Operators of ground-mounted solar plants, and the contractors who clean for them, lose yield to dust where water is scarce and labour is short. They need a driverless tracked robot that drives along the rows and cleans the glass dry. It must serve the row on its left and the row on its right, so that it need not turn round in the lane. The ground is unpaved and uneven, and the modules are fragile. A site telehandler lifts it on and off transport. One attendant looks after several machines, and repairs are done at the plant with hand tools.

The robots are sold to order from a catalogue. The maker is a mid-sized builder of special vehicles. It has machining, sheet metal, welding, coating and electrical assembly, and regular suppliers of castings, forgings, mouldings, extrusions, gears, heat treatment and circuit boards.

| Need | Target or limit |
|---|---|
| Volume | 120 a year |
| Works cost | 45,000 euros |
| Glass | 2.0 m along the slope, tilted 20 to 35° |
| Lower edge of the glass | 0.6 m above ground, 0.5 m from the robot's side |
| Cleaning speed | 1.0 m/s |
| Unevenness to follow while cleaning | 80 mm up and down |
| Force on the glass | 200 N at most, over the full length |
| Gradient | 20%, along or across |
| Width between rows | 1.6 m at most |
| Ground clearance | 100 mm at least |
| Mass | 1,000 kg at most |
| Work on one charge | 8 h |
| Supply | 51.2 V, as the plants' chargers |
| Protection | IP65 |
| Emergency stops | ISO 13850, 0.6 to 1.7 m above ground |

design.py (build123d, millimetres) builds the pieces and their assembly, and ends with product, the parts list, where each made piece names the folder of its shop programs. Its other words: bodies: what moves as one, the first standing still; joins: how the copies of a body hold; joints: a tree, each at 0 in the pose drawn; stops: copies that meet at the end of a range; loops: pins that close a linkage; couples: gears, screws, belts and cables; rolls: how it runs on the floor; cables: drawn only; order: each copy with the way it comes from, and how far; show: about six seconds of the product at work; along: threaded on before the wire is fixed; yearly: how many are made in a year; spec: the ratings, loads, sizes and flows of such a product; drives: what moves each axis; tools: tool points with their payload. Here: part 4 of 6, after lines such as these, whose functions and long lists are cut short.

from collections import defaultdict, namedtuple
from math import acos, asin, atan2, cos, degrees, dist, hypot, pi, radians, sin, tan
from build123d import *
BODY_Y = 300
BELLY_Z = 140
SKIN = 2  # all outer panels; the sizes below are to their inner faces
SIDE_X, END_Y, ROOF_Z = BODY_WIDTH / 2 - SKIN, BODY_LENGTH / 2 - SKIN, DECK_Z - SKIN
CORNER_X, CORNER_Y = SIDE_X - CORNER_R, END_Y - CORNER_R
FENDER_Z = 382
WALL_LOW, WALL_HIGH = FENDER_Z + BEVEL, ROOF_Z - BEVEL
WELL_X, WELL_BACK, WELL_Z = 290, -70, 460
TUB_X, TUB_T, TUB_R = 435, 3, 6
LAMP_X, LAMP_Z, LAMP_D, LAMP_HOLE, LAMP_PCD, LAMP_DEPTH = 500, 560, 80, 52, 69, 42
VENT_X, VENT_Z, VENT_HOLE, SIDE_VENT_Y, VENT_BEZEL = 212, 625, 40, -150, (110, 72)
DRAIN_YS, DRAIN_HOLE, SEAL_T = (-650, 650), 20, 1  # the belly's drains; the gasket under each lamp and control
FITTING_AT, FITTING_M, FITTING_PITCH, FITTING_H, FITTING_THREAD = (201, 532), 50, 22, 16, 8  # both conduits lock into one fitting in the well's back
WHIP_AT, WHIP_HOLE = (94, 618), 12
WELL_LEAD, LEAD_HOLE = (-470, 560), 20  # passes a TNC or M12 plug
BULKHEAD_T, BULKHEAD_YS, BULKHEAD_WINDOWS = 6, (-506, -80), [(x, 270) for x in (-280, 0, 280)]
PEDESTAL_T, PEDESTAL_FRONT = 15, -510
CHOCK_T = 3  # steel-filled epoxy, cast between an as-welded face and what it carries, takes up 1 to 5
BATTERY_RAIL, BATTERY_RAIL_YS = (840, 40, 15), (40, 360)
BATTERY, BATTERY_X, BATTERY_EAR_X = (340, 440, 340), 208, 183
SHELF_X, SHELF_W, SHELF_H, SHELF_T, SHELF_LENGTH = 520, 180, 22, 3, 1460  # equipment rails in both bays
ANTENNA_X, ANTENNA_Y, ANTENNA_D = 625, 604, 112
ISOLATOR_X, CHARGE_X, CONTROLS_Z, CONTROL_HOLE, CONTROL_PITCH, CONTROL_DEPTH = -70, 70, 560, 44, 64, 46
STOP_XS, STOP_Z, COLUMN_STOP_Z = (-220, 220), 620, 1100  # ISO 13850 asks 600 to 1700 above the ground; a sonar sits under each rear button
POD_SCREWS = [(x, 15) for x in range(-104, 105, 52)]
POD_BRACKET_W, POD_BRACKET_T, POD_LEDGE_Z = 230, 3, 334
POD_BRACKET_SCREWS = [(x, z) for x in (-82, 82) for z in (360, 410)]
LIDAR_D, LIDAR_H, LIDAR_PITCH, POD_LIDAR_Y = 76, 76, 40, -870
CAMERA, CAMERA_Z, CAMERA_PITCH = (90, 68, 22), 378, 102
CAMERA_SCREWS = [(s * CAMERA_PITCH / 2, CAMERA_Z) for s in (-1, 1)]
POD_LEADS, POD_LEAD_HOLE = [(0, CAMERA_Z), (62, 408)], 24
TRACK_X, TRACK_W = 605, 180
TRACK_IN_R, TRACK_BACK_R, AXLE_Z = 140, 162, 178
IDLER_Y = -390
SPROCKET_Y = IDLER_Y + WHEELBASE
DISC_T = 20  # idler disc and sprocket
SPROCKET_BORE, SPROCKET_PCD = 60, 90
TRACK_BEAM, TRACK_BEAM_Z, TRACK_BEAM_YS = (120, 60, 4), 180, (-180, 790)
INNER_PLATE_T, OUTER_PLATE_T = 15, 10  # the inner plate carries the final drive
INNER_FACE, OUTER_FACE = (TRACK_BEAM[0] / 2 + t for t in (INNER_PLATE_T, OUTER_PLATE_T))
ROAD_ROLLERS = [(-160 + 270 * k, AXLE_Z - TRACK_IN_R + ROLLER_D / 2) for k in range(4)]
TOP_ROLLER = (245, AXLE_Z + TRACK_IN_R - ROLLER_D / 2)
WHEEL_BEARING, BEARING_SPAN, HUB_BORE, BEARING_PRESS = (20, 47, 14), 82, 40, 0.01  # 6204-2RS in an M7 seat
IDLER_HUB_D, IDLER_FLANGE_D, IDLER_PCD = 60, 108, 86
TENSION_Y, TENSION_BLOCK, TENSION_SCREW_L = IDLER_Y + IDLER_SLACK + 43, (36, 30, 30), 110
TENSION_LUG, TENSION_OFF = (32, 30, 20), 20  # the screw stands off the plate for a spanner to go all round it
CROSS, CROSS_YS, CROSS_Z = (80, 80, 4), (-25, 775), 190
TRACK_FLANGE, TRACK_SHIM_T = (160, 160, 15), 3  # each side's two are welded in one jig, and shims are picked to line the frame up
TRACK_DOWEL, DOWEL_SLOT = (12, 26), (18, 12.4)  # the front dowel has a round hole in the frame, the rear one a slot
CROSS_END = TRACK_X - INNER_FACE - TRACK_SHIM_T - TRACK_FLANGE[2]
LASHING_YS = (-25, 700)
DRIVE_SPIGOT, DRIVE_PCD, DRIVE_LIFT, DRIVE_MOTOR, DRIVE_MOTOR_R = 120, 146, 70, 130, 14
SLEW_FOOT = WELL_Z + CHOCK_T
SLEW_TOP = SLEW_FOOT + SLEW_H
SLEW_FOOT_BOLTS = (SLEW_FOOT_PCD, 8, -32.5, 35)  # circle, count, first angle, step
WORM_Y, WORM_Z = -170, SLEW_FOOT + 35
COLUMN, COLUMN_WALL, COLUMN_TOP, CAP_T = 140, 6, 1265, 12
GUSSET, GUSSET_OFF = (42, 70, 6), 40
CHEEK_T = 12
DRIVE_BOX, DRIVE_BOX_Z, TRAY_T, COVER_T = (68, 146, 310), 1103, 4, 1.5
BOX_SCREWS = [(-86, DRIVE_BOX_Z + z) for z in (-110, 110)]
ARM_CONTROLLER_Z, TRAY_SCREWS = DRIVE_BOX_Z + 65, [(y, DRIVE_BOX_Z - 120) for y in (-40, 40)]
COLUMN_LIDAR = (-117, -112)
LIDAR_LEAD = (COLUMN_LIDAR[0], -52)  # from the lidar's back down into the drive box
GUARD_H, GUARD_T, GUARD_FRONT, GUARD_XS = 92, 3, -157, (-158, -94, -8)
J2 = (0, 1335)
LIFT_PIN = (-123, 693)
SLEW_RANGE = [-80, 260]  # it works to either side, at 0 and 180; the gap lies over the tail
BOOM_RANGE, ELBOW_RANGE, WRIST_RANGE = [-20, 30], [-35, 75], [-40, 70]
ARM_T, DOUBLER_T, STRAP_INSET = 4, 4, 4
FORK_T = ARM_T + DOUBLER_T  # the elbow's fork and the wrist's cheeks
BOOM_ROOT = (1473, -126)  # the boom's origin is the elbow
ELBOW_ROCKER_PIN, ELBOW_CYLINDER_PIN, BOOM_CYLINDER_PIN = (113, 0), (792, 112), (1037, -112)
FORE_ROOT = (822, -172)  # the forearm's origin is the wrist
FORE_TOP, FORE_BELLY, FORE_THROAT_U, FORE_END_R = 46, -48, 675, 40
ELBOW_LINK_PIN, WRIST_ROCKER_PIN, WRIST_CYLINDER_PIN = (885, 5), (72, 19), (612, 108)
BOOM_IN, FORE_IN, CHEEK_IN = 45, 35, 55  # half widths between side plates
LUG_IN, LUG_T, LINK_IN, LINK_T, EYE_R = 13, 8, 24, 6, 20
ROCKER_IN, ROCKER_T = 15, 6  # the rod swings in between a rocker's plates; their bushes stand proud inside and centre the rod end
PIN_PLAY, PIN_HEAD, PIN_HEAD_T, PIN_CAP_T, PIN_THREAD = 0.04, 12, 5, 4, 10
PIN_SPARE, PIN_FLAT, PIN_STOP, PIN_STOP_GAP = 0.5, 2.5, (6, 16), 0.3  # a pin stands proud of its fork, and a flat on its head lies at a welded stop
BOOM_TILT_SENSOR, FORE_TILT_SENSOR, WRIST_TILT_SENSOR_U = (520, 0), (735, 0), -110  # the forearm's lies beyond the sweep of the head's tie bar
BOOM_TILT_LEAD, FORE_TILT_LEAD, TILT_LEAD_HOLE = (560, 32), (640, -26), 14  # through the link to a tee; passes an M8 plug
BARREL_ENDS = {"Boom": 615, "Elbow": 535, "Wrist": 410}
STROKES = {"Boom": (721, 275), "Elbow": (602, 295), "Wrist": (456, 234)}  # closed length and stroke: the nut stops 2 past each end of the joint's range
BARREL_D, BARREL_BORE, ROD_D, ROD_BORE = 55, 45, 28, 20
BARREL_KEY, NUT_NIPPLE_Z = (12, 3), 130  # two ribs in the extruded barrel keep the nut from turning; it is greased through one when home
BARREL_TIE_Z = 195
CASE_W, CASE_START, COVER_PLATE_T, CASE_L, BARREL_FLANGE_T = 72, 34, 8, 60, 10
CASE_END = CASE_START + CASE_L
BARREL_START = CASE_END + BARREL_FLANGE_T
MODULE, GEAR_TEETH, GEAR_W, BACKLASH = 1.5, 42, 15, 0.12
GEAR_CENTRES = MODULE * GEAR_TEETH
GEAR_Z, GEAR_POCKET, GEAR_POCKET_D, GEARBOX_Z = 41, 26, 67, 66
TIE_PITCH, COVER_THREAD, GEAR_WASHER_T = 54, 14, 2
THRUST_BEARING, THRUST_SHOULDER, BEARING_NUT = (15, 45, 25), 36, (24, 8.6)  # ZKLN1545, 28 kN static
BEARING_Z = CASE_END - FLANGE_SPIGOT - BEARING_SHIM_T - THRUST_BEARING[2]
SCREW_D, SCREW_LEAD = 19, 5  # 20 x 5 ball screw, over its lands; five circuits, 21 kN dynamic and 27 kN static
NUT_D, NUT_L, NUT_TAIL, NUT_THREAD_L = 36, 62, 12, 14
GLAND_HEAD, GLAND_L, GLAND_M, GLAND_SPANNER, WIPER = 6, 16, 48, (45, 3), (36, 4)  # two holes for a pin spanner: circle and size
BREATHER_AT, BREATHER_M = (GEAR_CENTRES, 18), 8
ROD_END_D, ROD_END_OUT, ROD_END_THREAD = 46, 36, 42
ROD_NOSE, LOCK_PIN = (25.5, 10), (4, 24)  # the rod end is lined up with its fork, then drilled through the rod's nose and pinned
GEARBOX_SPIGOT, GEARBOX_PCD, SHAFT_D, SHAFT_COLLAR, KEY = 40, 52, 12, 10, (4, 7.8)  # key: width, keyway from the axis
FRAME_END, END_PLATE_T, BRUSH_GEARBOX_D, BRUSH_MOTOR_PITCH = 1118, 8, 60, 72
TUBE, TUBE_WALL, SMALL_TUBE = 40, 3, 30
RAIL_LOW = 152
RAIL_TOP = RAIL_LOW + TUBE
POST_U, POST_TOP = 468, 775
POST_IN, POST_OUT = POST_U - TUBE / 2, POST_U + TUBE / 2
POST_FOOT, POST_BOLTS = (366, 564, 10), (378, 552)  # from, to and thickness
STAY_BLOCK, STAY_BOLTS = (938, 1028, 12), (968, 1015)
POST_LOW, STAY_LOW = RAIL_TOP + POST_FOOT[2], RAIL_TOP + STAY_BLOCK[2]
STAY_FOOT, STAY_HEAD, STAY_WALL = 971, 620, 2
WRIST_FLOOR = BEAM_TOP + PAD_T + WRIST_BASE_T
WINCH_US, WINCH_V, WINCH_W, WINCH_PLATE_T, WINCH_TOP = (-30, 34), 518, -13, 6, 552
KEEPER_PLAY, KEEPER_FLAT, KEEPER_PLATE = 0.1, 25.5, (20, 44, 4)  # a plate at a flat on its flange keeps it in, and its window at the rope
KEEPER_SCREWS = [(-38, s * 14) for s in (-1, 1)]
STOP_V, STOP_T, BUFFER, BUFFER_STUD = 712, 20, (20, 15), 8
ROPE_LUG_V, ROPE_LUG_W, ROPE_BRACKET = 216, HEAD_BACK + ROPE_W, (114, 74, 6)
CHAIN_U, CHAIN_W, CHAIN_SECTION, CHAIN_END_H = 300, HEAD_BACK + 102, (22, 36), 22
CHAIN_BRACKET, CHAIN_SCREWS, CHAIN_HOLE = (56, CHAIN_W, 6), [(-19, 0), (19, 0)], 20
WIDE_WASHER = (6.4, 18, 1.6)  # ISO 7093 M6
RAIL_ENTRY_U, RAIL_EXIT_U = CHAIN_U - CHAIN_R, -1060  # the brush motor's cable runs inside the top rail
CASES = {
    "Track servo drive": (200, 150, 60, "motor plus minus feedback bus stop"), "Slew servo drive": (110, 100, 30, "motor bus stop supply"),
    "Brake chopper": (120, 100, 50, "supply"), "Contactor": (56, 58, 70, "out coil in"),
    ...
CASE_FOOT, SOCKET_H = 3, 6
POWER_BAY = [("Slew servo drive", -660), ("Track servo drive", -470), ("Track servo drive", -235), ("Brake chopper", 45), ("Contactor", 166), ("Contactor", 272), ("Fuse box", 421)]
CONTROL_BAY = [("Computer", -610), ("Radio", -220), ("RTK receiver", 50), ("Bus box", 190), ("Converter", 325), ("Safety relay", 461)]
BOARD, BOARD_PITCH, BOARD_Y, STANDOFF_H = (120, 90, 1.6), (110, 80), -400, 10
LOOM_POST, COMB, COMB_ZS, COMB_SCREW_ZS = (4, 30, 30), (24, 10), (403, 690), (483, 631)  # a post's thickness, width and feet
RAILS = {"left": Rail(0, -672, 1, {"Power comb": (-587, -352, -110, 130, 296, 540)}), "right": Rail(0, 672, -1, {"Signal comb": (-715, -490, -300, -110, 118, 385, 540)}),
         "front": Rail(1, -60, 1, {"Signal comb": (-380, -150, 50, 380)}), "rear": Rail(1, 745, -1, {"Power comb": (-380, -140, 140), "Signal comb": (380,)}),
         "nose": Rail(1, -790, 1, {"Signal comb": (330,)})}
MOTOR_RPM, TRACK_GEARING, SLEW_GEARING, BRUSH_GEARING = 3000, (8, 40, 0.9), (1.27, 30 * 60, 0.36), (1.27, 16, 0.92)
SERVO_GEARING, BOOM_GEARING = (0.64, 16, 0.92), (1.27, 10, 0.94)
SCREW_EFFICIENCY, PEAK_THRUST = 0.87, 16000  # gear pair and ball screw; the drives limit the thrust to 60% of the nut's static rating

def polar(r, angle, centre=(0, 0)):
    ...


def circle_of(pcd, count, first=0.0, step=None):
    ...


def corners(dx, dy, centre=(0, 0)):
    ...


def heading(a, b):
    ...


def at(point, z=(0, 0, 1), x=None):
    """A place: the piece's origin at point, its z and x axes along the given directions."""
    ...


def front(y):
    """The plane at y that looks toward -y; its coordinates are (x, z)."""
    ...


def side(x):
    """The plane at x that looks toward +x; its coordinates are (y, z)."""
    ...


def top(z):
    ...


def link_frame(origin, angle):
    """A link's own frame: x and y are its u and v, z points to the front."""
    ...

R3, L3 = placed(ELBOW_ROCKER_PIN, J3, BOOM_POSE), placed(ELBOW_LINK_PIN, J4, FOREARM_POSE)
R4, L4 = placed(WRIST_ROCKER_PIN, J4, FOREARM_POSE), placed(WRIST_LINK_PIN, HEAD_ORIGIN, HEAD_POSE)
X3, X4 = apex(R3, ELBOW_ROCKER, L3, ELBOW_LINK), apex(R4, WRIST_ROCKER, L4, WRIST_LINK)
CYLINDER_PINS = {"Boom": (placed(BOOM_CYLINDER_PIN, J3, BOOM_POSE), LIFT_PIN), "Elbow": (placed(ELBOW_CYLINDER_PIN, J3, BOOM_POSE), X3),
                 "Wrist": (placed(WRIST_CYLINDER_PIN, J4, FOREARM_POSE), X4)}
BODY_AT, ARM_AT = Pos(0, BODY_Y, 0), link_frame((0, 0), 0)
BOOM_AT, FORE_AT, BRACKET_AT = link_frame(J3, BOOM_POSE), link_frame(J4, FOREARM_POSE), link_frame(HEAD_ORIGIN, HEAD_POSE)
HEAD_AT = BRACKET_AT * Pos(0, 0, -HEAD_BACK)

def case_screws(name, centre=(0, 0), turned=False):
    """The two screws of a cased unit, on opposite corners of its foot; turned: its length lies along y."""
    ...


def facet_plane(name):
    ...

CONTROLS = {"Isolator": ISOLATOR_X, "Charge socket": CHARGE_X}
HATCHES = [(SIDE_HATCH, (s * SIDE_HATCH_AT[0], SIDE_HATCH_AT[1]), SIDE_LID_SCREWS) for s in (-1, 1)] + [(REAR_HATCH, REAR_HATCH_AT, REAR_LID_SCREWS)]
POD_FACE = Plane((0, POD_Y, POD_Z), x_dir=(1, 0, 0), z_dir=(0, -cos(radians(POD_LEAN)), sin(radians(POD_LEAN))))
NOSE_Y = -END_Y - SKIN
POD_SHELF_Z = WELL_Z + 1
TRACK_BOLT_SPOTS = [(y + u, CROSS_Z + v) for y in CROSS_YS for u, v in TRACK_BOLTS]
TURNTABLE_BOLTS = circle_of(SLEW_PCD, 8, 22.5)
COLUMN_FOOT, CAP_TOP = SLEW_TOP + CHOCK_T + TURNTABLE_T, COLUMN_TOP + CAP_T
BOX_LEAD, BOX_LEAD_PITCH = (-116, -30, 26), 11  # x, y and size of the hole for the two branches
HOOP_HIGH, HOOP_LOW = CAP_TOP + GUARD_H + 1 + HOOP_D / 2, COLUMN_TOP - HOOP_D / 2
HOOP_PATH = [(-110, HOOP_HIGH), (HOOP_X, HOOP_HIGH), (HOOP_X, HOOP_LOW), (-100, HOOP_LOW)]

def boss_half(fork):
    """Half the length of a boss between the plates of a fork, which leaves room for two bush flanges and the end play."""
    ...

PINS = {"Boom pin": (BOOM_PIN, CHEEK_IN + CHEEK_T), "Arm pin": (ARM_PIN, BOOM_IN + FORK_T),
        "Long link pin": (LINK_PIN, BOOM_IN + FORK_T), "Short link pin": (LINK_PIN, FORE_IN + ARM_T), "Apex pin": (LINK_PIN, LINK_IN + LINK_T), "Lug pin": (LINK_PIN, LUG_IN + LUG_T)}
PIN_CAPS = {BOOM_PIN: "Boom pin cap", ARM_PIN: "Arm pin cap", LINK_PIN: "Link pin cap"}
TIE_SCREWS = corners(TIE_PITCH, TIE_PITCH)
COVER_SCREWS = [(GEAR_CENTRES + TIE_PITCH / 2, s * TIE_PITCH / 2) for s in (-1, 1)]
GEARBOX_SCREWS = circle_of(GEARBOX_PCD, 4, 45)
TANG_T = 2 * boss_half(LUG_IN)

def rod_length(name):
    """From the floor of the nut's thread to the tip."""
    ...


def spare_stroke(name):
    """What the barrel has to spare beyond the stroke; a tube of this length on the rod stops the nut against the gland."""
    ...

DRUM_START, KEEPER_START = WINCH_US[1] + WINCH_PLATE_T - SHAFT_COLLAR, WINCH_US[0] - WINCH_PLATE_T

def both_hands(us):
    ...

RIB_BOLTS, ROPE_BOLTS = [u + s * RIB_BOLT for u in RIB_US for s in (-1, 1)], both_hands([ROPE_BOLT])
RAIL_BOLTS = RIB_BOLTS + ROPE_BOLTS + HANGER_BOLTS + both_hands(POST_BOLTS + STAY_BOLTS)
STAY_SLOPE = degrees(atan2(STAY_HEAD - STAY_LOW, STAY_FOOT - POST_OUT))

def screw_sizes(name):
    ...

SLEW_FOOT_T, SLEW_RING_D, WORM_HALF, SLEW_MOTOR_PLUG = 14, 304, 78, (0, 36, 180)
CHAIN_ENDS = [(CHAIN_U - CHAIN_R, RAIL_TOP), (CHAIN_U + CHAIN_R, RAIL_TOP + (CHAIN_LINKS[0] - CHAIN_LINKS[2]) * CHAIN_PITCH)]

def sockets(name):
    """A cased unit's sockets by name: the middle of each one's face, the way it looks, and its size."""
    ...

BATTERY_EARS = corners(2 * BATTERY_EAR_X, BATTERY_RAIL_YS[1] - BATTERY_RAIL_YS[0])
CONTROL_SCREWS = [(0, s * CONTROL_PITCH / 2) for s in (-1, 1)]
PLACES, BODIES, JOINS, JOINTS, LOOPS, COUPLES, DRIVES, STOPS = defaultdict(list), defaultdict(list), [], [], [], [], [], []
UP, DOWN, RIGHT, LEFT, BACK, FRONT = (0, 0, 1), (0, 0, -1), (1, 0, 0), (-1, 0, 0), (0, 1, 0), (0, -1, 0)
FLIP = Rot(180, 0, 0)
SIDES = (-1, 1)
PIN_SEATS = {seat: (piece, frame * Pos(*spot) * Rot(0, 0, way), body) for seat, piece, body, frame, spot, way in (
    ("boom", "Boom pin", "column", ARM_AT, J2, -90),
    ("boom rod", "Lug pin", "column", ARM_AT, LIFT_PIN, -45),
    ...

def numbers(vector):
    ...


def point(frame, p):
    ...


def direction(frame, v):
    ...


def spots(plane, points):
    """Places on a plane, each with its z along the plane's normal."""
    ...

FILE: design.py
class Bench:
    """A group that is built in the order written. Places and ways are in its frame; its pieces move with its body."""

    def __init__(self, name, body, frame=Location()):
        self.name, self.body, self.frame, self.steps = name, body, frame, []

    def copy(self, piece, place, body=None):
        PLACES[piece].append(self.frame * place)
        BODIES[body or self.body].append(name := f"{piece}-{len(PLACES[piece])}")
        return name

    def step(self, names, way, travel):
        if isinstance(way, str):
            self.steps.append({"put": names, "in_place": way})
        elif isinstance(way, list):
            self.steps.append({"put": names, "path": [direction(self.frame, move) for move in way]})
        else:
            self.steps.append({"put": names, "from": direction(self.frame, way), "travel": travel})

    def put(self, piece, place, way=None, travel=150, body=None, **joins):
        """One copy, which comes from way, or else along its own z; joins name what it is welded, pressed or bonded to."""
        name = self.copy(piece, place, body)
        self.step([name], way or direction(place, UP), travel)
        JOINS.extend([name, other, kind] for kind, others in joins.items() for other in ([others] if isinstance(others, str) else others))
        return name

    def unit(self, parts, way, travel=150):
        """The parts of one bought unit, as (piece, place, body), in one step."""
        names = [self.copy(*part) for part in parts]
        self.step(names, way, travel)
        return names

    def screws(self, piece, places, body=None, travel=None, way=None):
        """Screws that all come along their own, parallel axes; each is set in thread-locking sealant."""
        names = [self.copy(piece, place, body) for place in places]
        self.step(names, way or direction(places[0], UP), travel or screw_sizes(piece)[2] + 5)
        return names

    def fit(self, group, way, travel=300):
        self.steps.append({"group": group.name, "steps": group.steps})
        self.step(["@" + group.name], way, travel)

    def rivet_nuts(self, piece, wall, places, travel=30):
        """Closed nuts, set in a wall from the side that their screws come from."""
        names = [self.copy(piece, place) for place in places]
        self.step(names, direction(places[0], UP), travel)
        JOINS.extend([name, wall, "crimp"] for name in names)

    def cased(self, name, place, wall=None, travel=60):
        """A cased unit on rivet nuts in a wall, or else on tapped holes."""
        if wall:
            self.rivet_nuts("Rivet nut M5", wall, [place * Pos(*p) for p in case_screws(name)], travel)
        self.put(name, place, travel=travel)
        self.screws("Cap screw M5x12", [place * Pos(*p, CASE_FOOT) for p in case_screws(name)])
        return self.frame * place

    def bushes(self, piece, seat, place, half, body=None):
        """A flanged bush pressed into each end of a boss."""
        return [self.put(piece, place * turn * Pos(0, 0, half), travel=30, body=body, press=seat) for turn in (Location(), FLIP)]

    def pin_stop(self, seat, plate):
        """Welded to a fork's back plate, beside the flat of the pin's head."""
        piece, place, _ = PIN_SEATS[seat]
        d, half = PINS[piece]
        self.put("Pin stop", self.frame.inverse() * place * Pos(d / 2 + PIN_FLAT + PIN_STOP_GAP + PIN_STOP[0] / 2, 0, -half) * FLIP, travel=30, weld=plate)

    def pin(self, seat):
        """A pin from the back, held in its fork by a cap and a screw at the front."""
        piece, place, body = PIN_SEATS[seat]
        d, half = PINS[piece]
        self.put(piece, place, direction(place, DOWN), 2 * half + 80, body)
        self.put("Grease nipple", place * Pos(0, 0, -half - PIN_HEAD_T) * FLIP, body=body)
        self.put(PIN_CAPS[d], place * Pos(0, 0, half + PIN_SPARE), travel=20, body=body)
        self.screws("Button screw M8x12", [place * Pos(0, 0, half + PIN_SPARE + PIN_CAP_T)], body)


def socket(unit, name, label):
    """A socket's face and the way it looks, in the product's frame, on a cased unit that stands at unit."""
    face, way, _ = sockets(name)[label]
    return Vector(point(unit, face)), Vector(direction(unit, way))


def hinge(name, on, moves, place, span=None, **more):
    JOINTS.append({"name": name, "type": "hinge", "on": on, "moves": moves, "at": numbers(place.position), "axis": direction(place, UP), **({"range": span} if span else {}), **more})


def slide(name, on, moves, place, span):
    JOINTS.append({"name": name, "type": "slide", "on": on, "moves": moves, "at": numbers(place.position), "axis": direction(place, UP), "range": span})


def loop(first, second, place):
    LOOPS.append({"between": [first, second], "at": numbers(place.position), "axis": direction(place, UP)})


def drive(joint, by, rated, peak, speed, brake=True):
    DRIVES.append({"joint": joint, "by": by, "rated": round(rated), "peak": round(peak), "speed": round(speed, 1), "brake": brake})


def geared(joint, by, gearing, brake=True):
    newton_metres, ratio, efficiency = gearing
    drive(joint, by, newton_metres * ratio * efficiency, 2 * newton_metres * ratio * efficiency, MOTOR_RPM * 6 / ratio, brake)


robot = Bench("robot", "chassis", BODY_AT)
UNITS = {}  # where each electric unit stands, for the cables

# The hull: one weldment, from the belly up. Every seam of the skin is welded tight; each panel lists only the welds that place it
HALVES = [Rot(0, 0, 0), Rot(0, 0, 180)]
tub = robot.put("Tub", Location())
bulkheads = [robot.put("Bulkhead", Location(front(y + BULKHEAD_T)), UP, 330, weld=tub) for y in BULKHEAD_YS]
track_flanges = []
for y in CROSS_YS:
    member = robot.put("Cross member", at((0, y - BODY_Y, CROSS_Z + 4), RIGHT), travel=1000, weld=tub)
    for s in SIDES:
        place = at((s * CROSS_END, y - BODY_Y, CROSS_Z), (s, 0, 0), (0, s, 0))
        track_flanges.append((robot.put("Track flange", place, weld=member), place))
for y in BATTERY_RAIL_YS:
    robot.put("Battery rail", Pos(0, y, BELLY_Z + TUB_T), travel=330, weld=tub)
pedestal = robot.put("Pedestal", Pos(0, -BODY_Y, WELL_Z - PEDESTAL_T), weld=bulkheads)
fenders = [robot.put("Fender", turn, weld=tub) for turn in HALVES]
shelves = [robot.put(name, Pos(s * SHELF_X, 0, FENDER_Z), weld=fenders[s < 0]) for s, name in zip(SIDES, ("Power shelf", "Control shelf"))]
ends = [robot.put("Nose panel", HALVES[0], FRONT, weld=tub), robot.put("Tail panel", HALVES[1], BACK, weld=tub)]
for turn, panel, way in zip(HALVES, ends, (FRONT, BACK)):
    for s in SIDES:
        def facet_place(name):
            plane = facet_plane(name)
            origin, x, z = (Vector(s * v.X, v.Y, v.Z) for v in (plane.origin, plane.x_dir, plane.z_dir))
            return turn * Location(Plane(origin + z * (SKIN if s < 0 else 0), x_dir=x, z_dir=z * s))

        chin = robot.put("Chin facet", facet_place("Chin facet"), way, weld=panel)
        cheek = robot.put("Cheek facet", facet_place("Cheek facet"), way, weld=[panel, chin])
        wing = robot.put("Wing", facet_place("Wing"), way, weld=[panel, cheek])
        robot.put("Brow facet", facet_place("Brow facet"), way, weld=wing)
QUARTERS = [(1, 1, 0), (-1, 1, 90), (-1, -1, 180), (1, -1, 270)]
for i, j, turn in QUARTERS:
    robot.put("Corner cone", Pos(i * CORNER_X, j * CORNER_Y, WALL_LOW) * Rot(0, 0, turn + 90) * FLIP, (i * 0.6, j * 0.8, 0), weld=fenders[i < 0])
floor = robot.put("Well floor", Location(), weld=[pedestal, ends[0]])
well_sides = [robot.put("Well side", Location(side(x)), UP, 300, weld=[pedestal, floor]) for x in (WELL_X, -WELL_X - SKIN)]
well_back = robot.put("Well back", Location(front(WELL_BACK + SKIN)), UP, 300, weld=[pedestal, *well_sides])
walls = [robot.put("Side wall", turn, UP, 300, weld=[fender, well]) for turn, fender, well in zip(HALVES, fenders, well_sides)]
rear_panel = robot.put("Rear panel", at((0, END_Y, 0), BACK, LEFT), weld=[ends[1], *walls])
cones = [robot.put("Corner cone", Pos(i * CORNER_X, j * CORNER_Y, WALL_HIGH) * Rot(0, 0, turn), weld=walls[i < 0]) for i, j, turn in QUARTERS]
robot.put("Pod hood", Location(), weld=floor)
COMBS, loom_posts = [], []
for across, face, inward, combs in RAILS.values():
    for name, stations in combs.items():
        for station in stations:
            place = Pos(station, face) * Rot(0, 0, 90 * inward) if across else Pos(face, station) * Rot(0, 0, 90 - 90 * inward)
            loom_posts.append(robot.put("Tall loom post", place, travel=560, weld=tub) if across else robot.put("Loom post", place, travel=330, weld=fenders[face < 0]))
            COMBS.append((name, place))
roof = Bench("deck", "chassis", BODY_AT)
deck = roof.put("Deck", Location())
for s in SIDES:
    roof.put("Mast pad", Pos(s * ANTENNA_X, ANTENNA_Y, ROOF_Z), DOWN, 30, weld=deck)
robot.fit(roof, UP, 100)
JOINS += [[deck, other, "weld"] for other in (*walls, *well_sides, well_back, rear_panel, *cones, *loom_posts)]
for flange, place in track_flanges:
    robot.put("Track dowel", place * Pos(0, 0, TRACK_FLANGE[2] - TRACK_DOWEL[0]), travel=30, press=flange)
    robot.put("Track shim", place * Pos(0, 0, TRACK_FLANGE[2]), travel=30)
for y in DRAIN_YS:
    robot.put("Drain valve", Pos(0, y, BELLY_Z) * FLIP, travel=30, snap=tub)
for name, place in COMBS:
    x, y, _ = point(place, (LOOM_POST[2], 0, 0))
    _, (hatch_x, hatch_y), _ = HATCHES[2 if y > WELL_BACK else x > 0]
    way_out = [(hatch_x - x, hatch_y - y, 0), (0, 0, 320)]
    robot.put(name, place, [direction(place, (LOOM_POST[2], 0, 3)), *way_out])
    robot.screws("Cap screw M4x30", [place * at((COMB[0], 0, z), RIGHT) for z in COMB_SCREW_ZS], way=[direction(place, (35, 0, 0)), *way_out])
FITTING_PLACE = Location(front(WELL_BACK)) * Pos(*FITTING_AT)
robot.put("Conduit fitting", FITTING_PLACE, [(0, -120, 0), (0, 0, 250)])
robot.put("Fitting nut", FITTING_PLACE * Pos(0, 0, -SKIN) * FLIP, [(0, 80, 0), (0, 0, 250)])

# The track units.
robot.frame = Location()


def wheel(name, piece, place):
    """A roller or the idler on its axle, with its bearings and dust shields."""
    bench = Bench(name, "chassis", place)
    bench.put("Roller axle", Location())
    hub = bench.put(piece, Location(), body=name)
    for turn in (Location(), FLIP):
        seat = turn * Pos(0, 0, BEARING_SPAN / 2)
        _, outer = bench.unit([("Wheel bearing inner", seat), ("Wheel bearing outer", seat, name)], direction(turn, UP), 30)
        JOINS.append([outer, hub, "press"])
        bench.put("Dust shield", seat * Pos(0, 0, WHEEL_BEARING[2]), travel=20)
    hinge(name, "chassis", name, at(place.position, RIGHT))
    return bench


for s, hand in zip(SIDES, ("left", "right")):
    def across(x, y=0, z=0, inward=False):
        """On this track, x outboard of its middle, with z outboard or inward and y up."""
        way = -s if inward else s
        return at((s * (TRACK_X + x), y, z), (way, 0, 0), (0, way, 0))

    def upright(x, t):
        """For a plate, drawn in (y, z), from x to x + t outboard of the track's middle."""
        return Location(side(s * (TRACK_X + x) - (t if s < 0 else 0)))

    OUT, IN = (s, 0, 0), (-s, 0, 0)
    robot.put("Motor collar", across(TUB_X - TRACK_X, SPROCKET_Y, AXLE_Z + DRIVE_LIFT), snap=tub)
    frame, rollers = Bench(f"{hand} track frame", "chassis"), []
    beam = frame.put("Track beam", at((s * TRACK_X, TRACK_BEAM_YS[0], TRACK_BEAM_Z), BACK))
    plates = [frame.put("Inner track plate", upright(-INNER_FACE, INNER_PLATE_T), IN, weld=beam), frame.put("Outer track plate", upright(TRACK_BEAM[0] / 2, OUTER_PLATE_T), OUT, weld=beam)]
    tension_xs = [s * (TRACK_X + t * (face + TENSION_OFF)) for t, face in zip(SIDES, (INNER_FACE, OUTER_FACE))]
    for x, plate, way in zip(tension_xs, plates, (IN, OUT)):
        frame.put("Tension lug", at((x, TENSION_Y - TENSION_LUG[2], AXLE_Z), BACK, way), way, weld=plate)
    for y, way in zip(LASHING_YS, (FRONT, BACK)):
        frame.put("Lashing ring", at((s * (TRACK_X + OUTER_FACE), y, TRACK_BEAM_Z), OUT, way), weld=plates[1])
    for k, (y, z) in enumerate([*ROAD_ROLLERS, TOP_ROLLER], 1):
        frame.fit(wheel(f"{hand} roller {k}", "Roller", across(0, y, z)), UP if z > AXLE_Z else DOWN, 120)
        rollers.append((f"{hand} roller {k}", BODIES[f"{hand} roller {k}"][0]))
        for inward, face in ((False, OUTER_FACE), (True, INNER_FACE)):
            frame.screws("Hex bolt M12x30", [across(0, y, z, inward) * Pos(0, 0, face)])
    idler = wheel(f"{hand} idler", "Idler hub", across(0, IDLER_Y, AXLE_Z))
    idler_disc = idler.put("Idler disc", Pos(0, 0, -DISC_T / 2), DOWN, body=idler.name)
    idler.screws("Cap screw M8x30", [Pos(*p, -DISC_T / 2) * FLIP for p in circle_of(IDLER_PCD, 4, 45)], idler.name)
    frame.fit(idler, FRONT)
    for inward, face in ((False, OUTER_FACE), (True, INNER_FACE)):
        seat = across(0, IDLER_Y, AXLE_Z, inward) * Pos(0, 0, face)
        frame.put("Tension block", seat)
        frame.screws("Hex bolt M12x60", [seat * Pos(0, 0, TENSION_BLOCK[2])])
    for k, x in enumerate(tension_xs, 1):
        tensioner = Bench(f"{hand} tension screw {k}", "chassis")
        tensioner.screws(f"Hex bolt M10x{TENSION_SCREW_L}", [at((x, IDLER_Y + TENSION_BLOCK[0] / 2 + TENSION_SCREW_L, AXLE_Z), BACK)])
        tensioner.put("Jam nut", at((x, TENSION_Y, AXLE_Z), BACK), FRONT, TENSION_SCREW_L)
        frame.fit(tensioner, BACK, TENSION_SCREW_L)
    hub, turning = across(0, SPROCKET_Y, AXLE_Z), f"{hand} sprocket"
    motor = frame.unit([("Track gearmotor", hub), ("Track drive flange", hub, turning)], IN)
    frame.screws("Cap screw M10x25", [hub * Pos(*p, -TRACK_BEAM[0] / 2) for p in circle_of(DRIVE_PCD, 6)])
    robot.fit(frame, OUT, 400)
    robot.screws("Hex bolt M12x35", [across(-TRACK_BEAM[0] / 2, y, z) for y, z in TRACK_BOLT_SPOTS], travel=170)
    sprocket = robot.put("Sprocket", hub * Pos(0, 0, -DISC_T / 2), body=turning)
    robot.screws("Cap screw M10x30", [hub * Pos(*p, DISC_T / 2) for p in circle_of(SPROCKET_PCD, 6)], turning)
    track = robot.put("Track", at((s * TRACK_X, IDLER_Y, AXLE_Z), RIGHT), "wound")  # an endless belt, levered over its wheels with the idler slid back
    hinge(f"{hand} track", "chassis", turning, at(hub.position, RIGHT))
    COUPLES += [{"follows": name, "drive": f"{hand} track", "between": [copy, sprocket], "belt": track} for name, copy in (*rollers, (idler.name, idler_disc))]
    geared(f"{hand} track", motor, TRACK_GEARING)
    UNITS[f"{hand} track motor"] = hub

# Batteries and electrics, through the hatches.
robot.frame = BODY_AT
for s in SIDES:
    place = Pos(s * BATTERY_X, sum(BATTERY_RAIL_YS) / 2, BELLY_Z + TUB_T + BATTERY_RAIL[2])
    robot.put("Battery", place, travel=600)
    robot.screws("Cap screw M8x16", [place * Pos(*p, 4) for p in BATTERY_EARS])
    UNITS["Battery", s] = BODY_AT * place
for s, bay, rail in zip(SIDES, (POWER_BAY, CONTROL_BAY), shelves):
    for name, y in bay:
        UNITS[name, y] = robot.cased(name, Pos(s * SHELF_X, y, FENDER_Z + SHELF_H) * Rot(0, 0, 90), rail, 330)
BOARD_AT = Pos(SHELF_X, BOARD_Y, FENDER_Z + SHELF_H + STANDOFF_H) * Rot(0, 0, 90)
for p in corners(*BOARD_PITCH):
    robot.put("Standoff", BOARD_AT * Pos(*p, -STANDOFF_H), travel=330)
robot.put("IO board", BOARD_AT, travel=330)
robot.screws("Cap screw M3x6", [BOARD_AT * Pos(*p, BOARD[2]) for p in corners(*BOARD_PITCH)])

# Lamps, controls and fittings on the skin.
for turn, reflector in zip(HALVES, ("Lamp reflector", "Tail lamp lens")):
    for s in SIDES:
        place = turn * Location(front(NOSE_Y)) * Pos(s * LAMP_X, LAMP_Z)
        robot.rivet_nuts("Rivet nut M4", walls[place.position.X < 0], [place * Pos(*p) for p in circle_of(LAMP_PCD, 3, 90)])
        robot.put("Lamp gasket", place, travel=20)
        place = place * Pos(0, 0, SEAL_T)
        robot.unit([("Headlamp" if turn is HALVES[0] else "Tail lamp", place), (reflector, place)], direction(place, UP), 60)
        robot.screws("Button screw M4x12", [place * Pos(*p, 4) for p in circle_of(LAMP_PCD, 3, 90)])
REAR_FACE = at((0, -NOSE_Y, CONTROLS_Z), BACK, LEFT)
for x in STOP_XS:
    for name, place in (("Rear sonar", REAR_FACE * Pos(x, 0)), ("Stop button", REAR_FACE * Pos(x, STOP_Z - CONTROLS_Z))):
        robot.put(name, place, travel=60)
        robot.put("Stop button nut", place * Pos(0, 0, -SKIN) * FLIP, [(0, -420, 0), (0, 0, 200)])
for name, x in CONTROLS.items():
    ears = [REAR_FACE * Pos(x, 0) * Pos(*p) for p in CONTROL_SCREWS]
    robot.rivet_nuts("Rivet nut M4", rear_panel, ears)
    robot.put("Control gasket", REAR_FACE * Pos(x, 0), travel=20)
    robot.put(name, REAR_FACE * Pos(x, 0, SEAL_T), travel=60)
    robot.screws("Button screw M4x12", [ear * Pos(0, 0, SEAL_T + 3) for ear in ears])
for s, well in zip((1, -1), well_sides):
    bezel = at((s * WELL_X, SIDE_VENT_Y, VENT_Z), (-s, 0, 0))
    robot.put("Vent bezel", bezel, [(-s * 40, 0, 0), (0, 0, 150)])
    for place, room, wall in ((Location(front(WELL_BACK)) * Pos(s * VENT_X, VENT_Z), 60, SKIN), (bezel * Pos(0, 0, SKIN), 120, 2 * SKIN)):
        robot.put("Vent", place, [direction(place, (0, 0, room)), (0, 0, 150)])
        robot.put("Vent nut", place * Pos(0, 0, -wall) * FLIP, [direction(place, (0, 0, -80)), (0, 0, 150)])
    robot.put("Well grommet", at((s * WELL_X, *WELL_LEAD), (-s, 0, 0)), [(-s * 40, 0, 0), (0, 0, 200)], snap=well)
robot.put("Whip aerial", Location(front(WELL_BACK)) * Pos(*WHIP_AT), [(0, -60, 0), (0, 0, 150)])
robot.put("Thin nut", at((WHIP_AT[0], WELL_BACK + SKIN, WHIP_AT[1]), BACK), [(0, 80, 0), (0, 0, 150)])
for x, z in POD_LEADS:
    robot.put("Lead grommet", at((x, -END_Y, z), BACK), travel=20, snap=ends[0])
pod = Bench("pod bracket", "chassis", BODY_AT)
pod.rivet_nuts("Rivet nut M4", pod.put("Pod bracket", Location()), spots(POD_FACE, POD_SCREWS))
pod.put("Lidar", Pos(0, POD_LIDAR_Y, POD_SHELF_Z))
pod.screws("Button screw M4x8", [Pos(*p, POD_SHELF_Z - POD_BRACKET_T) * FLIP for p in corners(LIDAR_PITCH, LIDAR_PITCH, (0, POD_LIDAR_Y))])
robot.rivet_nuts("Rivet nut M4", ends[0], spots(front(NOSE_Y), POD_BRACKET_SCREWS + CAMERA_SCREWS))
robot.fit(pod, FRONT)
POD_WALL = front(NOSE_Y - POD_BRACKET_T)
robot.screws("Button screw M4x12", spots(POD_WALL, POD_BRACKET_SCREWS))
place = Location(POD_WALL) * Pos(0, CAMERA_Z)
robot.unit([("Camera", place), ("Camera lens", place * Pos(0, 0, CAMERA[2]))], FRONT)
robot.screws("Button screw M4x12", spots(POD_WALL.offset(3), CAMERA_SCREWS))
mask = Bench("pod face", "chassis", BODY_AT)
pod_face = mask.put("Pod face", Location())
mask.put("Pod bezel", Location(POD_FACE.offset(SKIN)), travel=20, weld=pod_face)
robot.fit(mask, FRONT, 150)
robot.put("Pod strip", Location(POD_FACE.offset(SKIN)), travel=20)
robot.screws("Button screw M4x12", spots(POD_FACE.offset(2 * SKIN), POD_SCREWS))

# Slew drive and column. From here on the places are in the product's frame.
robot.frame = Location()
SLEW_MOTOR_AT = at((-WORM_HALF, WORM_Y, WORM_Z), LEFT, FRONT)
# Each chock is laid as a paste; the slew drive's face is waxed, and what the chock carries is levelled in it, and drawn tight once it has set.
robot.put("Slew chock", Pos(0, 0, WELL_Z), "poured", glue=pedestal)
housing, slew_ring, slew_motor = robot.unit([("Slew housing", Location()), ("Slew ring", Location(), "column"), ("Slew motor", SLEW_MOTOR_AT)], UP, 300)
robot.screws("Cap screw M12x30", spots(top(SLEW_FOOT + SLEW_FOOT_T), circle_of(*SLEW_FOOT_BOLTS)))
hinge("slew", "chassis", "column", Pos(0, 0, SLEW_TOP), SLEW_RANGE)
geared("slew", [slew_motor, slew_ring], SLEW_GEARING)
column = Bench("column", "column")
table = column.put("Turntable", Pos(0, 0, SLEW_TOP + CHOCK_T))
post = column.put("Column", Location(), weld=table)
for turn in (-90, 0, 90):
    for s in SIDES:
        column.put("Column gusset", Rot(0, 0, turn) * Location(front(s * GUSSET_OFF + GUSSET[2] / 2)) * Pos(COLUMN / 2, COLUMN_FOOT), (*polar(1, turn), 0), weld=[table, post])
cap = column.put("Column cap", Pos(0, 0, COLUMN_TOP), weld=post)
hoop = column.put("Guard hoop", ARM_AT * Pos(0, 0, -COLUMN_LIDAR[1]), LEFT, weld=cap)
cheeks = [column.put("Column cheek", ARM_AT * Pos(*J2, z), UP, weld=cap) for z in (CHEEK_IN, -CHEEK_IN - CHEEK_T)]
column.pin_stop("boom", cheeks[1])
LUG_ZS = (LUG_IN, -LUG_IN - LUG_T)
lugs = [column.put("Column lug", ARM_AT * Pos(*LIFT_PIN, z), LEFT, weld=post) for z in LUG_ZS]
column.pin_stop("boom rod", lugs[1])
column.put("Hoop cap", at((HOOP_PATH[0][0], COLUMN_LIDAR[1], HOOP_HIGH), RIGHT), travel=20, press=hoop)
column.put("Turntable chock", Pos(0, 0, SLEW_TOP), "poured", glue=table)
robot.fit(column, UP)
robot.body = "column"
for x, y in TURNTABLE_BOLTS:
    robot.put("Cap screw M12x35", Pos(x, y, COLUMN_FOOT), [(0, 0, 40), (x / 2, y / 2, 225), (3 * x, 3 * y, 0)])
robot.put("Drive tray", Location(), LEFT)
robot.screws("Cap screw M5x10", [at((-COLUMN / 2 - TRAY_T, y, z), LEFT) for y, z in TRAY_SCREWS])
UNITS["Arm controller"] = robot.cased("Arm controller", at((-COLUMN / 2 - TRAY_T, 0, ARM_CONTROLLER_Z), LEFT, BACK))
place = UNITS["Stop box"] = at((0, COLUMN / 2, COLUMN_STOP_Z), BACK)
robot.unit([("Stop box", place), ("Stop box knob", place * Pos(0, 0, CASE_FOOT + CASES["Stop box"][2]))], BACK, 60)
robot.screws("Cap screw M5x10", [place * Pos(*p, CASE_FOOT) for p in case_screws("Stop box")])
box = Bench("drive cover", "column")
cover = box.put("Drive cover", Location())
box.put("Box grommet", Pos(*BOX_LEAD[:2], DRIVE_BOX_Z - DRIVE_BOX[2] / 2 - 1 - COVER_T) * FLIP, travel=20, snap=cover)
box.put("Cover grommet", Pos(*LIDAR_LEAD, DRIVE_BOX_Z + DRIVE_BOX[2] / 2 + 1 + COVER_T), travel=20, snap=cover)
robot.fit(box, LEFT, 150)
for s in SIDES:
    robot.screws("Button screw M4x6", [at((x, s * (DRIVE_BOX[1] / 2 + 0.05 + COVER_T), z), (0, s, 0)) for x, z in BOX_SCREWS])


# Boom and forearm: welded boxes, bored in line.
def box_link(name, frame, half, lugs, bosses, pins, sensor, sensor_lead):
    bench, title = Bench(name, name, frame), name.capitalize()
    back = bench.put(f"{title} back plate", Pos(0, 0, -half - ARM_T))
    strap = Location() if name == "boom" else at((495, FORE_TOP - STRAP_INSET, 0), FRONT)
    straps = [bench.put(f"{title} top strap", strap, UP, weld=back), bench.put(f"{title} belly strap", Location(), weld=back)]
    plates = [back, bench.put(f"{title} front plate", Pos(0, 0, half), weld=straps)]
    for piece, spot, strap in lugs:
        fins = [bench.put(piece, Pos(*spot, z), (BACK, FRONT)[strap], weld=straps[strap]) for z in LUG_ZS]
        bench.pin_stop(piece.lower().removesuffix(" lug"), fins[1])
    fork = back
    if name == "boom":
        _, fork = [bench.put("Fork doubler", Pos(0, 0, z), way, 30, weld=plate) for z, way, plate in ((half + ARM_T, UP, plates[1]), (-half - FORK_T, DOWN, back))]
    for seat in pins:
        bench.pin_stop(seat, fork)
    seats = [bench.put(piece, Pos(*spot), weld=plates) for piece, _, spot, _ in bosses]
    for seat, (_, piece, spot, fork) in zip(seats, bosses):
        bench.bushes(piece, seat, Pos(*spot), boss_half(fork))
    for plate, turn in zip(plates, (FLIP, Location())):
        bench.put("Link grommet", Pos(*sensor_lead) * turn * Pos(0, 0, half + ARM_T), travel=20, press=plate)
    UNITS[name] = bench.cased("Inclinometer", Pos(*sensor, -half - ARM_T) * FLIP, back)
    return bench


robot.fit(box_link("boom", BOOM_AT, BOOM_IN, [("Elbow cylinder lug", ELBOW_CYLINDER_PIN, 0), ("Boom cylinder lug", BOOM_CYLINDER_PIN, 1)], [("Boom boss", "Boom bush", BOOM_ROOT, CHEEK_IN)],
                   ("elbow", "elbow rocker"), BOOM_TILT_SENSOR, BOOM_TILT_LEAD), UP)
robot.pin("boom")
hinge("boom", "column", "boom", ARM_AT * Pos(*J2), BOOM_RANGE)
guard = Bench("lidar guard", "column")
guard.put("Lidar guard", Location())
guard.put("Lidar", Pos(*COLUMN_LIDAR, CAP_TOP + GUARD_T), BACK)
robot.fit(guard, FRONT)
robot.screws("Cap screw M4x20", [Pos(*p, COLUMN_TOP) * FLIP for p in corners(LIDAR_PITCH, LIDAR_PITCH, COLUMN_LIDAR)])
robot.fit(box_link("forearm", FORE_AT, FORE_IN, [("Wrist cylinder lug", WRIST_CYLINDER_PIN, 0)], [("Arm boss", "Arm bush", spot, BOOM_IN) for spot in (FORE_ROOT, (0, 0))],
                   ("elbow link", "wrist rocker"), FORE_TILT_SENSOR, FORE_TILT_LEAD), direction(BOOM_AT, LEFT))
robot.pin("elbow")
# Each range lies within its cylinder's stroke. The controller keeps the head off the hull, the boom and the ground, which it can reach within them
hinge("elbow", "boom", "forearm", BOOM_AT, ELBOW_RANGE)

# The wrist bracket with the winch of the float.
def shaft_output(gearing):
    """N m and turns a second at a gearmotor's shaft."""
    newton_metres, ratio, efficiency = gearing
    return newton_metres * ratio * efficiency, MOTOR_RPM / 60 / ratio


def gearmotor(bench, place, wall, turning, phase=0, size="", socket_turn=0, screw_way=None):
    gearbox, motor, shaft = ((size + part).capitalize() for part in ("gearbox", "servo motor", "gearbox shaft"))
    names = bench.unit([(gearbox, place), (motor, place * Rot(0, 0, socket_turn)), (shaft, place * Rot(0, 0, phase), turning)], direction(place, UP), 60)
    bench.screws("Button screw M5x16", [place * Pos(*p, -wall) * FLIP for p in GEARBOX_SCREWS], way=screw_way)
    return names[1:]


def end_screw(bench, place, body):
    bench.put("Gear washer", place, travel=120, body=body)
    bench.screws("Button screw M4x10", [place * Pos(0, 0, GEAR_WASHER_T)], body)


bracket = Bench("wrist bracket", "carrier", BRACKET_AT)
base = bracket.put("Wrist base", at((0, WRIST_FLOOR, 0), FRONT))
winch_walls = [bracket.put(name, at((u, WINCH_V, WINCH_W), RIGHT, DOWN), BACK, weld=base) for name, u in (("Winch bush wall", KEEPER_START), ("Winch motor wall", WINCH_US[1]))]
cheeks = [bracket.put("Wrist cheek", Pos(0, 0, w), way, weld=[base, *winch_walls]) for w, way in ((BOOM_IN, UP), (-BOOM_IN - FORK_T, DOWN))]
for seat in ("wrist", "wrist link"):
    bracket.pin_stop(seat, cheeks[1])
WINCH_AT = at((WINCH_US[1] + WINCH_PLATE_T, WINCH_V, WINCH_W), RIGHT, FRONT)
winch = gearmotor(bracket, WINCH_AT, WINCH_PLATE_T, "drum", size="winch ", screw_way=[(-20, 0, 0), (0, 180, 0)])  # its screws are driven through the other wall's bore
DRUM_AT = WINCH_AT * Pos(0, 0, -SHAFT_COLLAR) * FLIP
drum = bracket.put("Winch drum", DRUM_AT, travel=280, body="drum")

end_screw(bracket, DRUM_AT * Pos(0, 0, GEAR_W), "drum")
bracket.put("Rope keeper", at((KEEPER_START, WINCH_V, WINCH_W), LEFT, UP), travel=220)
place = at((KEEPER_START, WINCH_V, WINCH_W), RIGHT, DOWN)
bracket.put("Keeper plate", place, LEFT, 30)
bracket.screws("Button screw M5x10", [place * Pos(*p, -KEEPER_PLATE[2]) * FLIP for p in KEEPER_SCREWS])
robot.fit(bracket, direction(BRACKET_AT, FRONT))
robot.pin("wrist")
hinge("wrist", "forearm", "carrier", FORE_AT, WRIST_RANGE)
hinge("winch", "carrier", "drum", BRACKET_AT * WINCH_AT)


# Rockers and links: two plates welded to a boss.
def lever_pair(name, pivot, tip, inner, t, fork):
    bench = Bench(name, name, link_frame(pivot, heading(pivot, tip)))
    seat = bench.put("Long link boss" if fork == BOOM_IN else "Short link boss", Location())
    plates = [bench.put(name.capitalize(), Pos(0, 0, z), way, 60, weld=seat) for z, way in ((inner, UP), (-inner - t, DOWN))]
    if inner == LINK_IN:
        bench.pin_stop(name.replace("link", "rod"), plates[1])
    bench.bushes("Link bush", seat, Location(), boss_half(fork))
    if inner == ROCKER_IN:
        for plate, turn in zip(plates, (Location(), FLIP)):
            bench.put("Link bush", Pos(dist(pivot, tip), 0) * turn * Pos(0, 0, inner + t), travel=30, press=plate)
    robot.fit(bench, direction(bench.frame, RIGHT) if inner == ROCKER_IN else direction(link_frame(pivot, heading(pivot, tip) + 25), RIGHT), 200)
    return bench.frame


for joint, parent, child, rocker_at, link_at, tip, forks in (("elbow", "boom", "forearm", R3, L3, X3, (BOOM_IN, FORE_IN)), ("wrist", "forearm", "carrier", R4, L4, X4, (FORE_IN, BOOM_IN))):
    for name, body, pivot, inner, t, fork in ((f"{joint} rocker", parent, rocker_at, ROCKER_IN, ROCKER_T, forks[0]), (f"{joint} link", child, link_at, LINK_IN, LINK_T, forks[1])):
        place = lever_pair(name, pivot, tip, inner, t, fork)
        robot.pin(name)
        hinge(name, body, name, place)
    loop(f"{joint} rocker", f"{joint} link", ARM_AT * Pos(*tip))

# The three cylinders. The arm is the lever that each has about its joint, as drawn; at the ends of the ranges it falls to 218, 74 and 52,
# and the heaviest loads on the rods are 8.2, 9.1 and 5.9 kN against 13, 10.3 and 10.3 rated and 27 static
for title, on, works, arm, gearing in (("Boom", "boom", "column", 295, BOOM_GEARING), ("Elbow", "boom", "elbow link", 184, SERVO_GEARING), ("Wrist", "forearm", "wrist link", 143, SERVO_GEARING)):
    joint, (start, tip) = title.lower(), CYLINDER_PINS[title]
    case_body, rod_body, screw_body, pinion_body = (f"{joint} {part}" for part in ("cylinder", "rod", "screw", "pinion"))
    axis, length, end = polar(1, heading(start, tip)), dist(start, tip), BARREL_ENDS[title]
    pin_way = FRONT if title == "Boom" else RIGHT  # the boom's motor lies beside its barrel, the others in front
    frame = at((start[0], 0, start[1]), (axis[0], 0, axis[1]), (axis[1], 0, -axis[0]) if title == "Boom" else FRONT)
    cylinder = Bench(case_body, case_body, frame)
    cylinder.put("Gear case", Pos(0, 0, CASE_START))
    spindle = Bench(f"{joint} spindle", rod_body, frame)
    rod_start = length - ROD_END_OUT - rod_length(title)
    nut_at = Pos(0, 0, rod_start + NUT_THREAD_L - NUT_L)
    ball_screw_copy, ball_nut = spindle.unit([(f"{title} ball screw", Location(), screw_body), (f"{title} ball nut", nut_at)], UP)
    for turn in HALVES:
        spindle.put("Guide shoe", nut_at * turn, direction(turn, RIGHT), 30)
    rod_copy = spindle.put(f"{title} rod", at((0, 0, rod_start), UP, pin_way), travel=500)
    if spare_stroke(title):
        spindle.put(f"{title} stop tube", Pos(0, 0, rod_start + NUT_THREAD_L), travel=rod_length(title), glue=rod_copy)
    tube = Bench(f"{joint} barrel", case_body, frame)
    flange = tube.put("Barrel flange", Pos(0, 0, CASE_END))
    barrel_copy = tube.put(f"{title} barrel", Pos(0, 0, BARREL_START), weld=flange)
    tube.put("Grease nipple", at((-BARREL_D / 2, 0, NUT_NIPPLE_Z), LEFT), travel=20)
    spindle.fit(tube, DOWN, end)  # the screw's journal goes through the barrel's flange before its bearing is locked on
    seat = Pos(0, 0, BEARING_Z)
    spindle.put("Bearing shim", seat * Pos(0, 0, THRUST_BEARING[2]), DOWN, 70, case_body)
    spindle.unit([("Thrust bearing inner", seat, screw_body), ("Thrust bearing outer", seat, case_body)], DOWN, 60)
    spindle.put("Bearing nut", seat * FLIP, travel=40, body=screw_body)
    cylinder.fit(spindle, UP, 220)
    motor_at, socket_turn = Pos(GEAR_CENTRES, 0, GEARBOX_Z), 0 if title == "Boom" else 90  # each motor's socket looks to the front
    motor = gearmotor(cylinder, motor_at, GEARBOX_Z - CASE_START - GEAR_POCKET, pinion_body, 180 / GEAR_TEETH, "boom " * (title == "Boom"), socket_turn)
    gear_seats = ((Pos(0, 0, GEAR_Z), screw_body), (Pos(GEAR_CENTRES, 0, GEAR_Z) * Rot(0, 0, 180 / GEAR_TEETH), pinion_body))
    gears = [cylinder.put("Gear", place, DOWN, 40, body) for place, body in gear_seats]
    for place, body in gear_seats:  # the motor's brake holds both gears while their screws are tightened
        end_screw(cylinder, place * FLIP, body)
    lid_group = Bench(f"{joint} cover", case_body, frame)
    cover = lid_group.put("Case cover", Pos(0, 0, CASE_START - COVER_PLATE_T))
    eye = at((0, 0, 0), pin_way, UP)
    lid_group.bushes("Link bush", lid_group.put("Tang", eye * Pos(0, 0, -TANG_T / 2), DOWN, weld=cover), eye, TANG_T / 2)
    lid_group.put("Breather", Pos(*BREATHER_AT, CASE_START - COVER_PLATE_T) * FLIP, travel=40)
    cylinder.fit(lid_group, DOWN, 60)  # the case's two faces have liquid gasket
    for piece, points in (("Cap screw M6x80", TIE_SCREWS), ("Cap screw M6x20", COVER_SCREWS)):
        cylinder.screws(piece, [Pos(*p, CASE_START - COVER_PLATE_T) * FLIP for p in points])
    gland = cylinder.put("Gland", Pos(0, 0, end - GLAND_HEAD), travel=length - end)
    cylinder.put("Wiper", Pos(0, 0, end - WIPER[1]), travel=length - end, press=gland)
    eye = cylinder.put("Rod end", at((0, 0, length), UP, pin_way), travel=60, body=rod_body)
    cylinder.put("Lock pin", at((0, 0, length - ROD_END_OUT - ROD_NOSE[1] / 2), pin_way) * Pos(0, 0, -LOCK_PIN[1] / 2), travel=40, body=rod_body, press=eye)
    if title == "Boom":
        cylinder.put("Barrel tie", Pos(0, 0, BARREL_TIE_Z), "tied", tie=barrel_copy)
    base_pin, tip_pin = ARM_AT * Pos(*start), ARM_AT * Pos(*tip)
    robot.fit(cylinder, [direction(link_frame(start, heading(start, tip)), (0, -110, 0)), (0, -700, 0)])
    robot.pin(case_body)
    robot.pin(rod_body)
    home, stroke = STROKES[title]
    hinge(case_body, on, case_body, base_pin)
    slide(rod_body, case_body, rod_body, frame, [round(home - length, 2), round(home + stroke - length, 2)])
    hinge(screw_body, case_body, screw_body, frame)
    hinge(pinion_body, case_body, pinion_body, frame * Pos(GEAR_CENTRES, 0))
    loop(rod_body, works, tip_pin)
    COUPLES += [{"follows": screw_body, "drive": rod_body, "ratio": -360 / SCREW_LEAD, "between": [ball_screw_copy, ball_nut], "unit": True},
                {"follows": pinion_body, "drive": screw_body, "ratio": -1, "between": gears[::-1]}]
    torque, turns = shaft_output(gearing)
    drive(joint, motor, torque * SCREW_EFFICIENCY * 2 * pi / SCREW_LEAD * arm, PEAK_THRUST * arm / 1000, degrees(turns * SCREW_LEAD / arm))
    UNITS[case_body] = frame * motor_at * Rot(0, 0, socket_turn)


# The head: frame, guides, carrier beam, cage and brush.
def chain_bracket(bench, end, tube):
    place = at((*end, 0), FRONT)
    plate = bench.put("Chain bracket", place, UP, weld=tube)
    bench.put("Chain grommet", place * Pos(0, CHAIN_W, CHAIN_BRACKET[2]), travel=20, press=plate)


def rail_bolts(piece, us, seat, way, nut_seat=None):
    """Bolts that come from way through the top rail and its sleeves, with a wide washer under each head and nut."""
    for u in us:
        head.put("Wide washer", at((u, seat, 0), way), travel=10)
    head.screws(piece, [at((u, seat, 0), way) * Pos(0, 0, WIDE_WASHER[2]) for u in us])
    for place in [at((u, nut_seat, 0), way) * FLIP for u in us if nut_seat]:
        head.put("Wide washer", place, travel=20)
        head.put("Lock nut M6", place * Pos(0, 0, WIDE_WASHER[2]), travel=20)


head = Bench("head", "head", HEAD_AT)
ALONG = at((0, 0, 0), RIGHT, DOWN)  # a section's z along the brush, its y along v
top_rail = head.put("Top rail", Pos(0, RAIL_LOW + TUBE / 2) * ALONG)
chain_bracket(head, CHAIN_ENDS[0], top_rail)
for u in RAIL_BOLTS:
    head.put("Crush sleeve", at((u, RAIL_LOW + TUBE_WALL, 0), BACK), travel=50)
anchor = Bench("rope anchor", "head", HEAD_AT * Pos(0, RAIL_TOP + ROPE_BRACKET[2]))
rope_bracket = anchor.put("Rope bracket", at((0, 0, 0), FRONT))
anchor.put("Rope lug", Pos(0, 0, ROPE_LUG_W - END_PLATE_T / 2), BACK, weld=rope_bracket)
head.fit(anchor, BACK, 50)
rail_bolts("Hex bolt M6x60", ROPE_BOLTS, RAIL_LOW, FRONT, RAIL_TOP + ROPE_BRACKET[2])
HANDS = {1: Location(), -1: Rot(0, 180, 0)}  # the right half of the head, and the same turned about v
INWARD = {s: turn * at((0, 0, 0), LEFT, UP) for s, turn in HANDS.items()}
posts = {}
for (s, turn), hand, piece in zip(HANDS.items(), ("right", "left"), ("Post", "Left post")):
    mast, sole = Bench(f"{hand} post", "head", HEAD_AT), turn * at((0, RAIL_TOP, 0), BACK)
    foot = mast.put("Post foot", sole)
    post = posts[s] = mast.put(piece, at((s * POST_U, POST_LOW, 0), BACK), weld=foot)
    mast.put("Post cap", at((s * POST_U, POST_TOP - TUBE_WALL, 0), BACK), weld=post)
    mast.put("Post gusset", turn * Pos(POST_OUT, POST_LOW, -END_PLATE_T / 2), UP, weld=[post, foot])
    stay = mast.put("Stay", turn * at((STAY_FOOT, STAY_LOW, 0), (*polar(1, 180 - STAY_SLOPE), 0), (*polar(1, 90 - STAY_SLOPE), 0)), UP, weld=post)
    mast.put("Stay block", sole, FRONT, weld=stay)
    mast.put("Stop bracket", turn * Pos(POST_IN, STOP_V, -STOP_T / 2), UP, weld=post)
    head.fit(mast, BACK, 50)
rail_bolts("Hex bolt M6x65", both_hands(POST_BOLTS), POST_LOW, BACK, RAIL_LOW)
rail_bolts("Hex bolt M6x55", both_hands(STAY_BOLTS), RAIL_LOW, FRONT)
for u, s in ((RAIL_ENTRY_U, 1), (RAIL_ENTRY_U, -1), (RAIL_EXIT_U, -1)):
    head.put("Chain grommet", at((u, RAIL_LOW + TUBE / 2, s * TUBE / 2), (0, 0, s)), travel=20, press=top_rail)
buffers = []
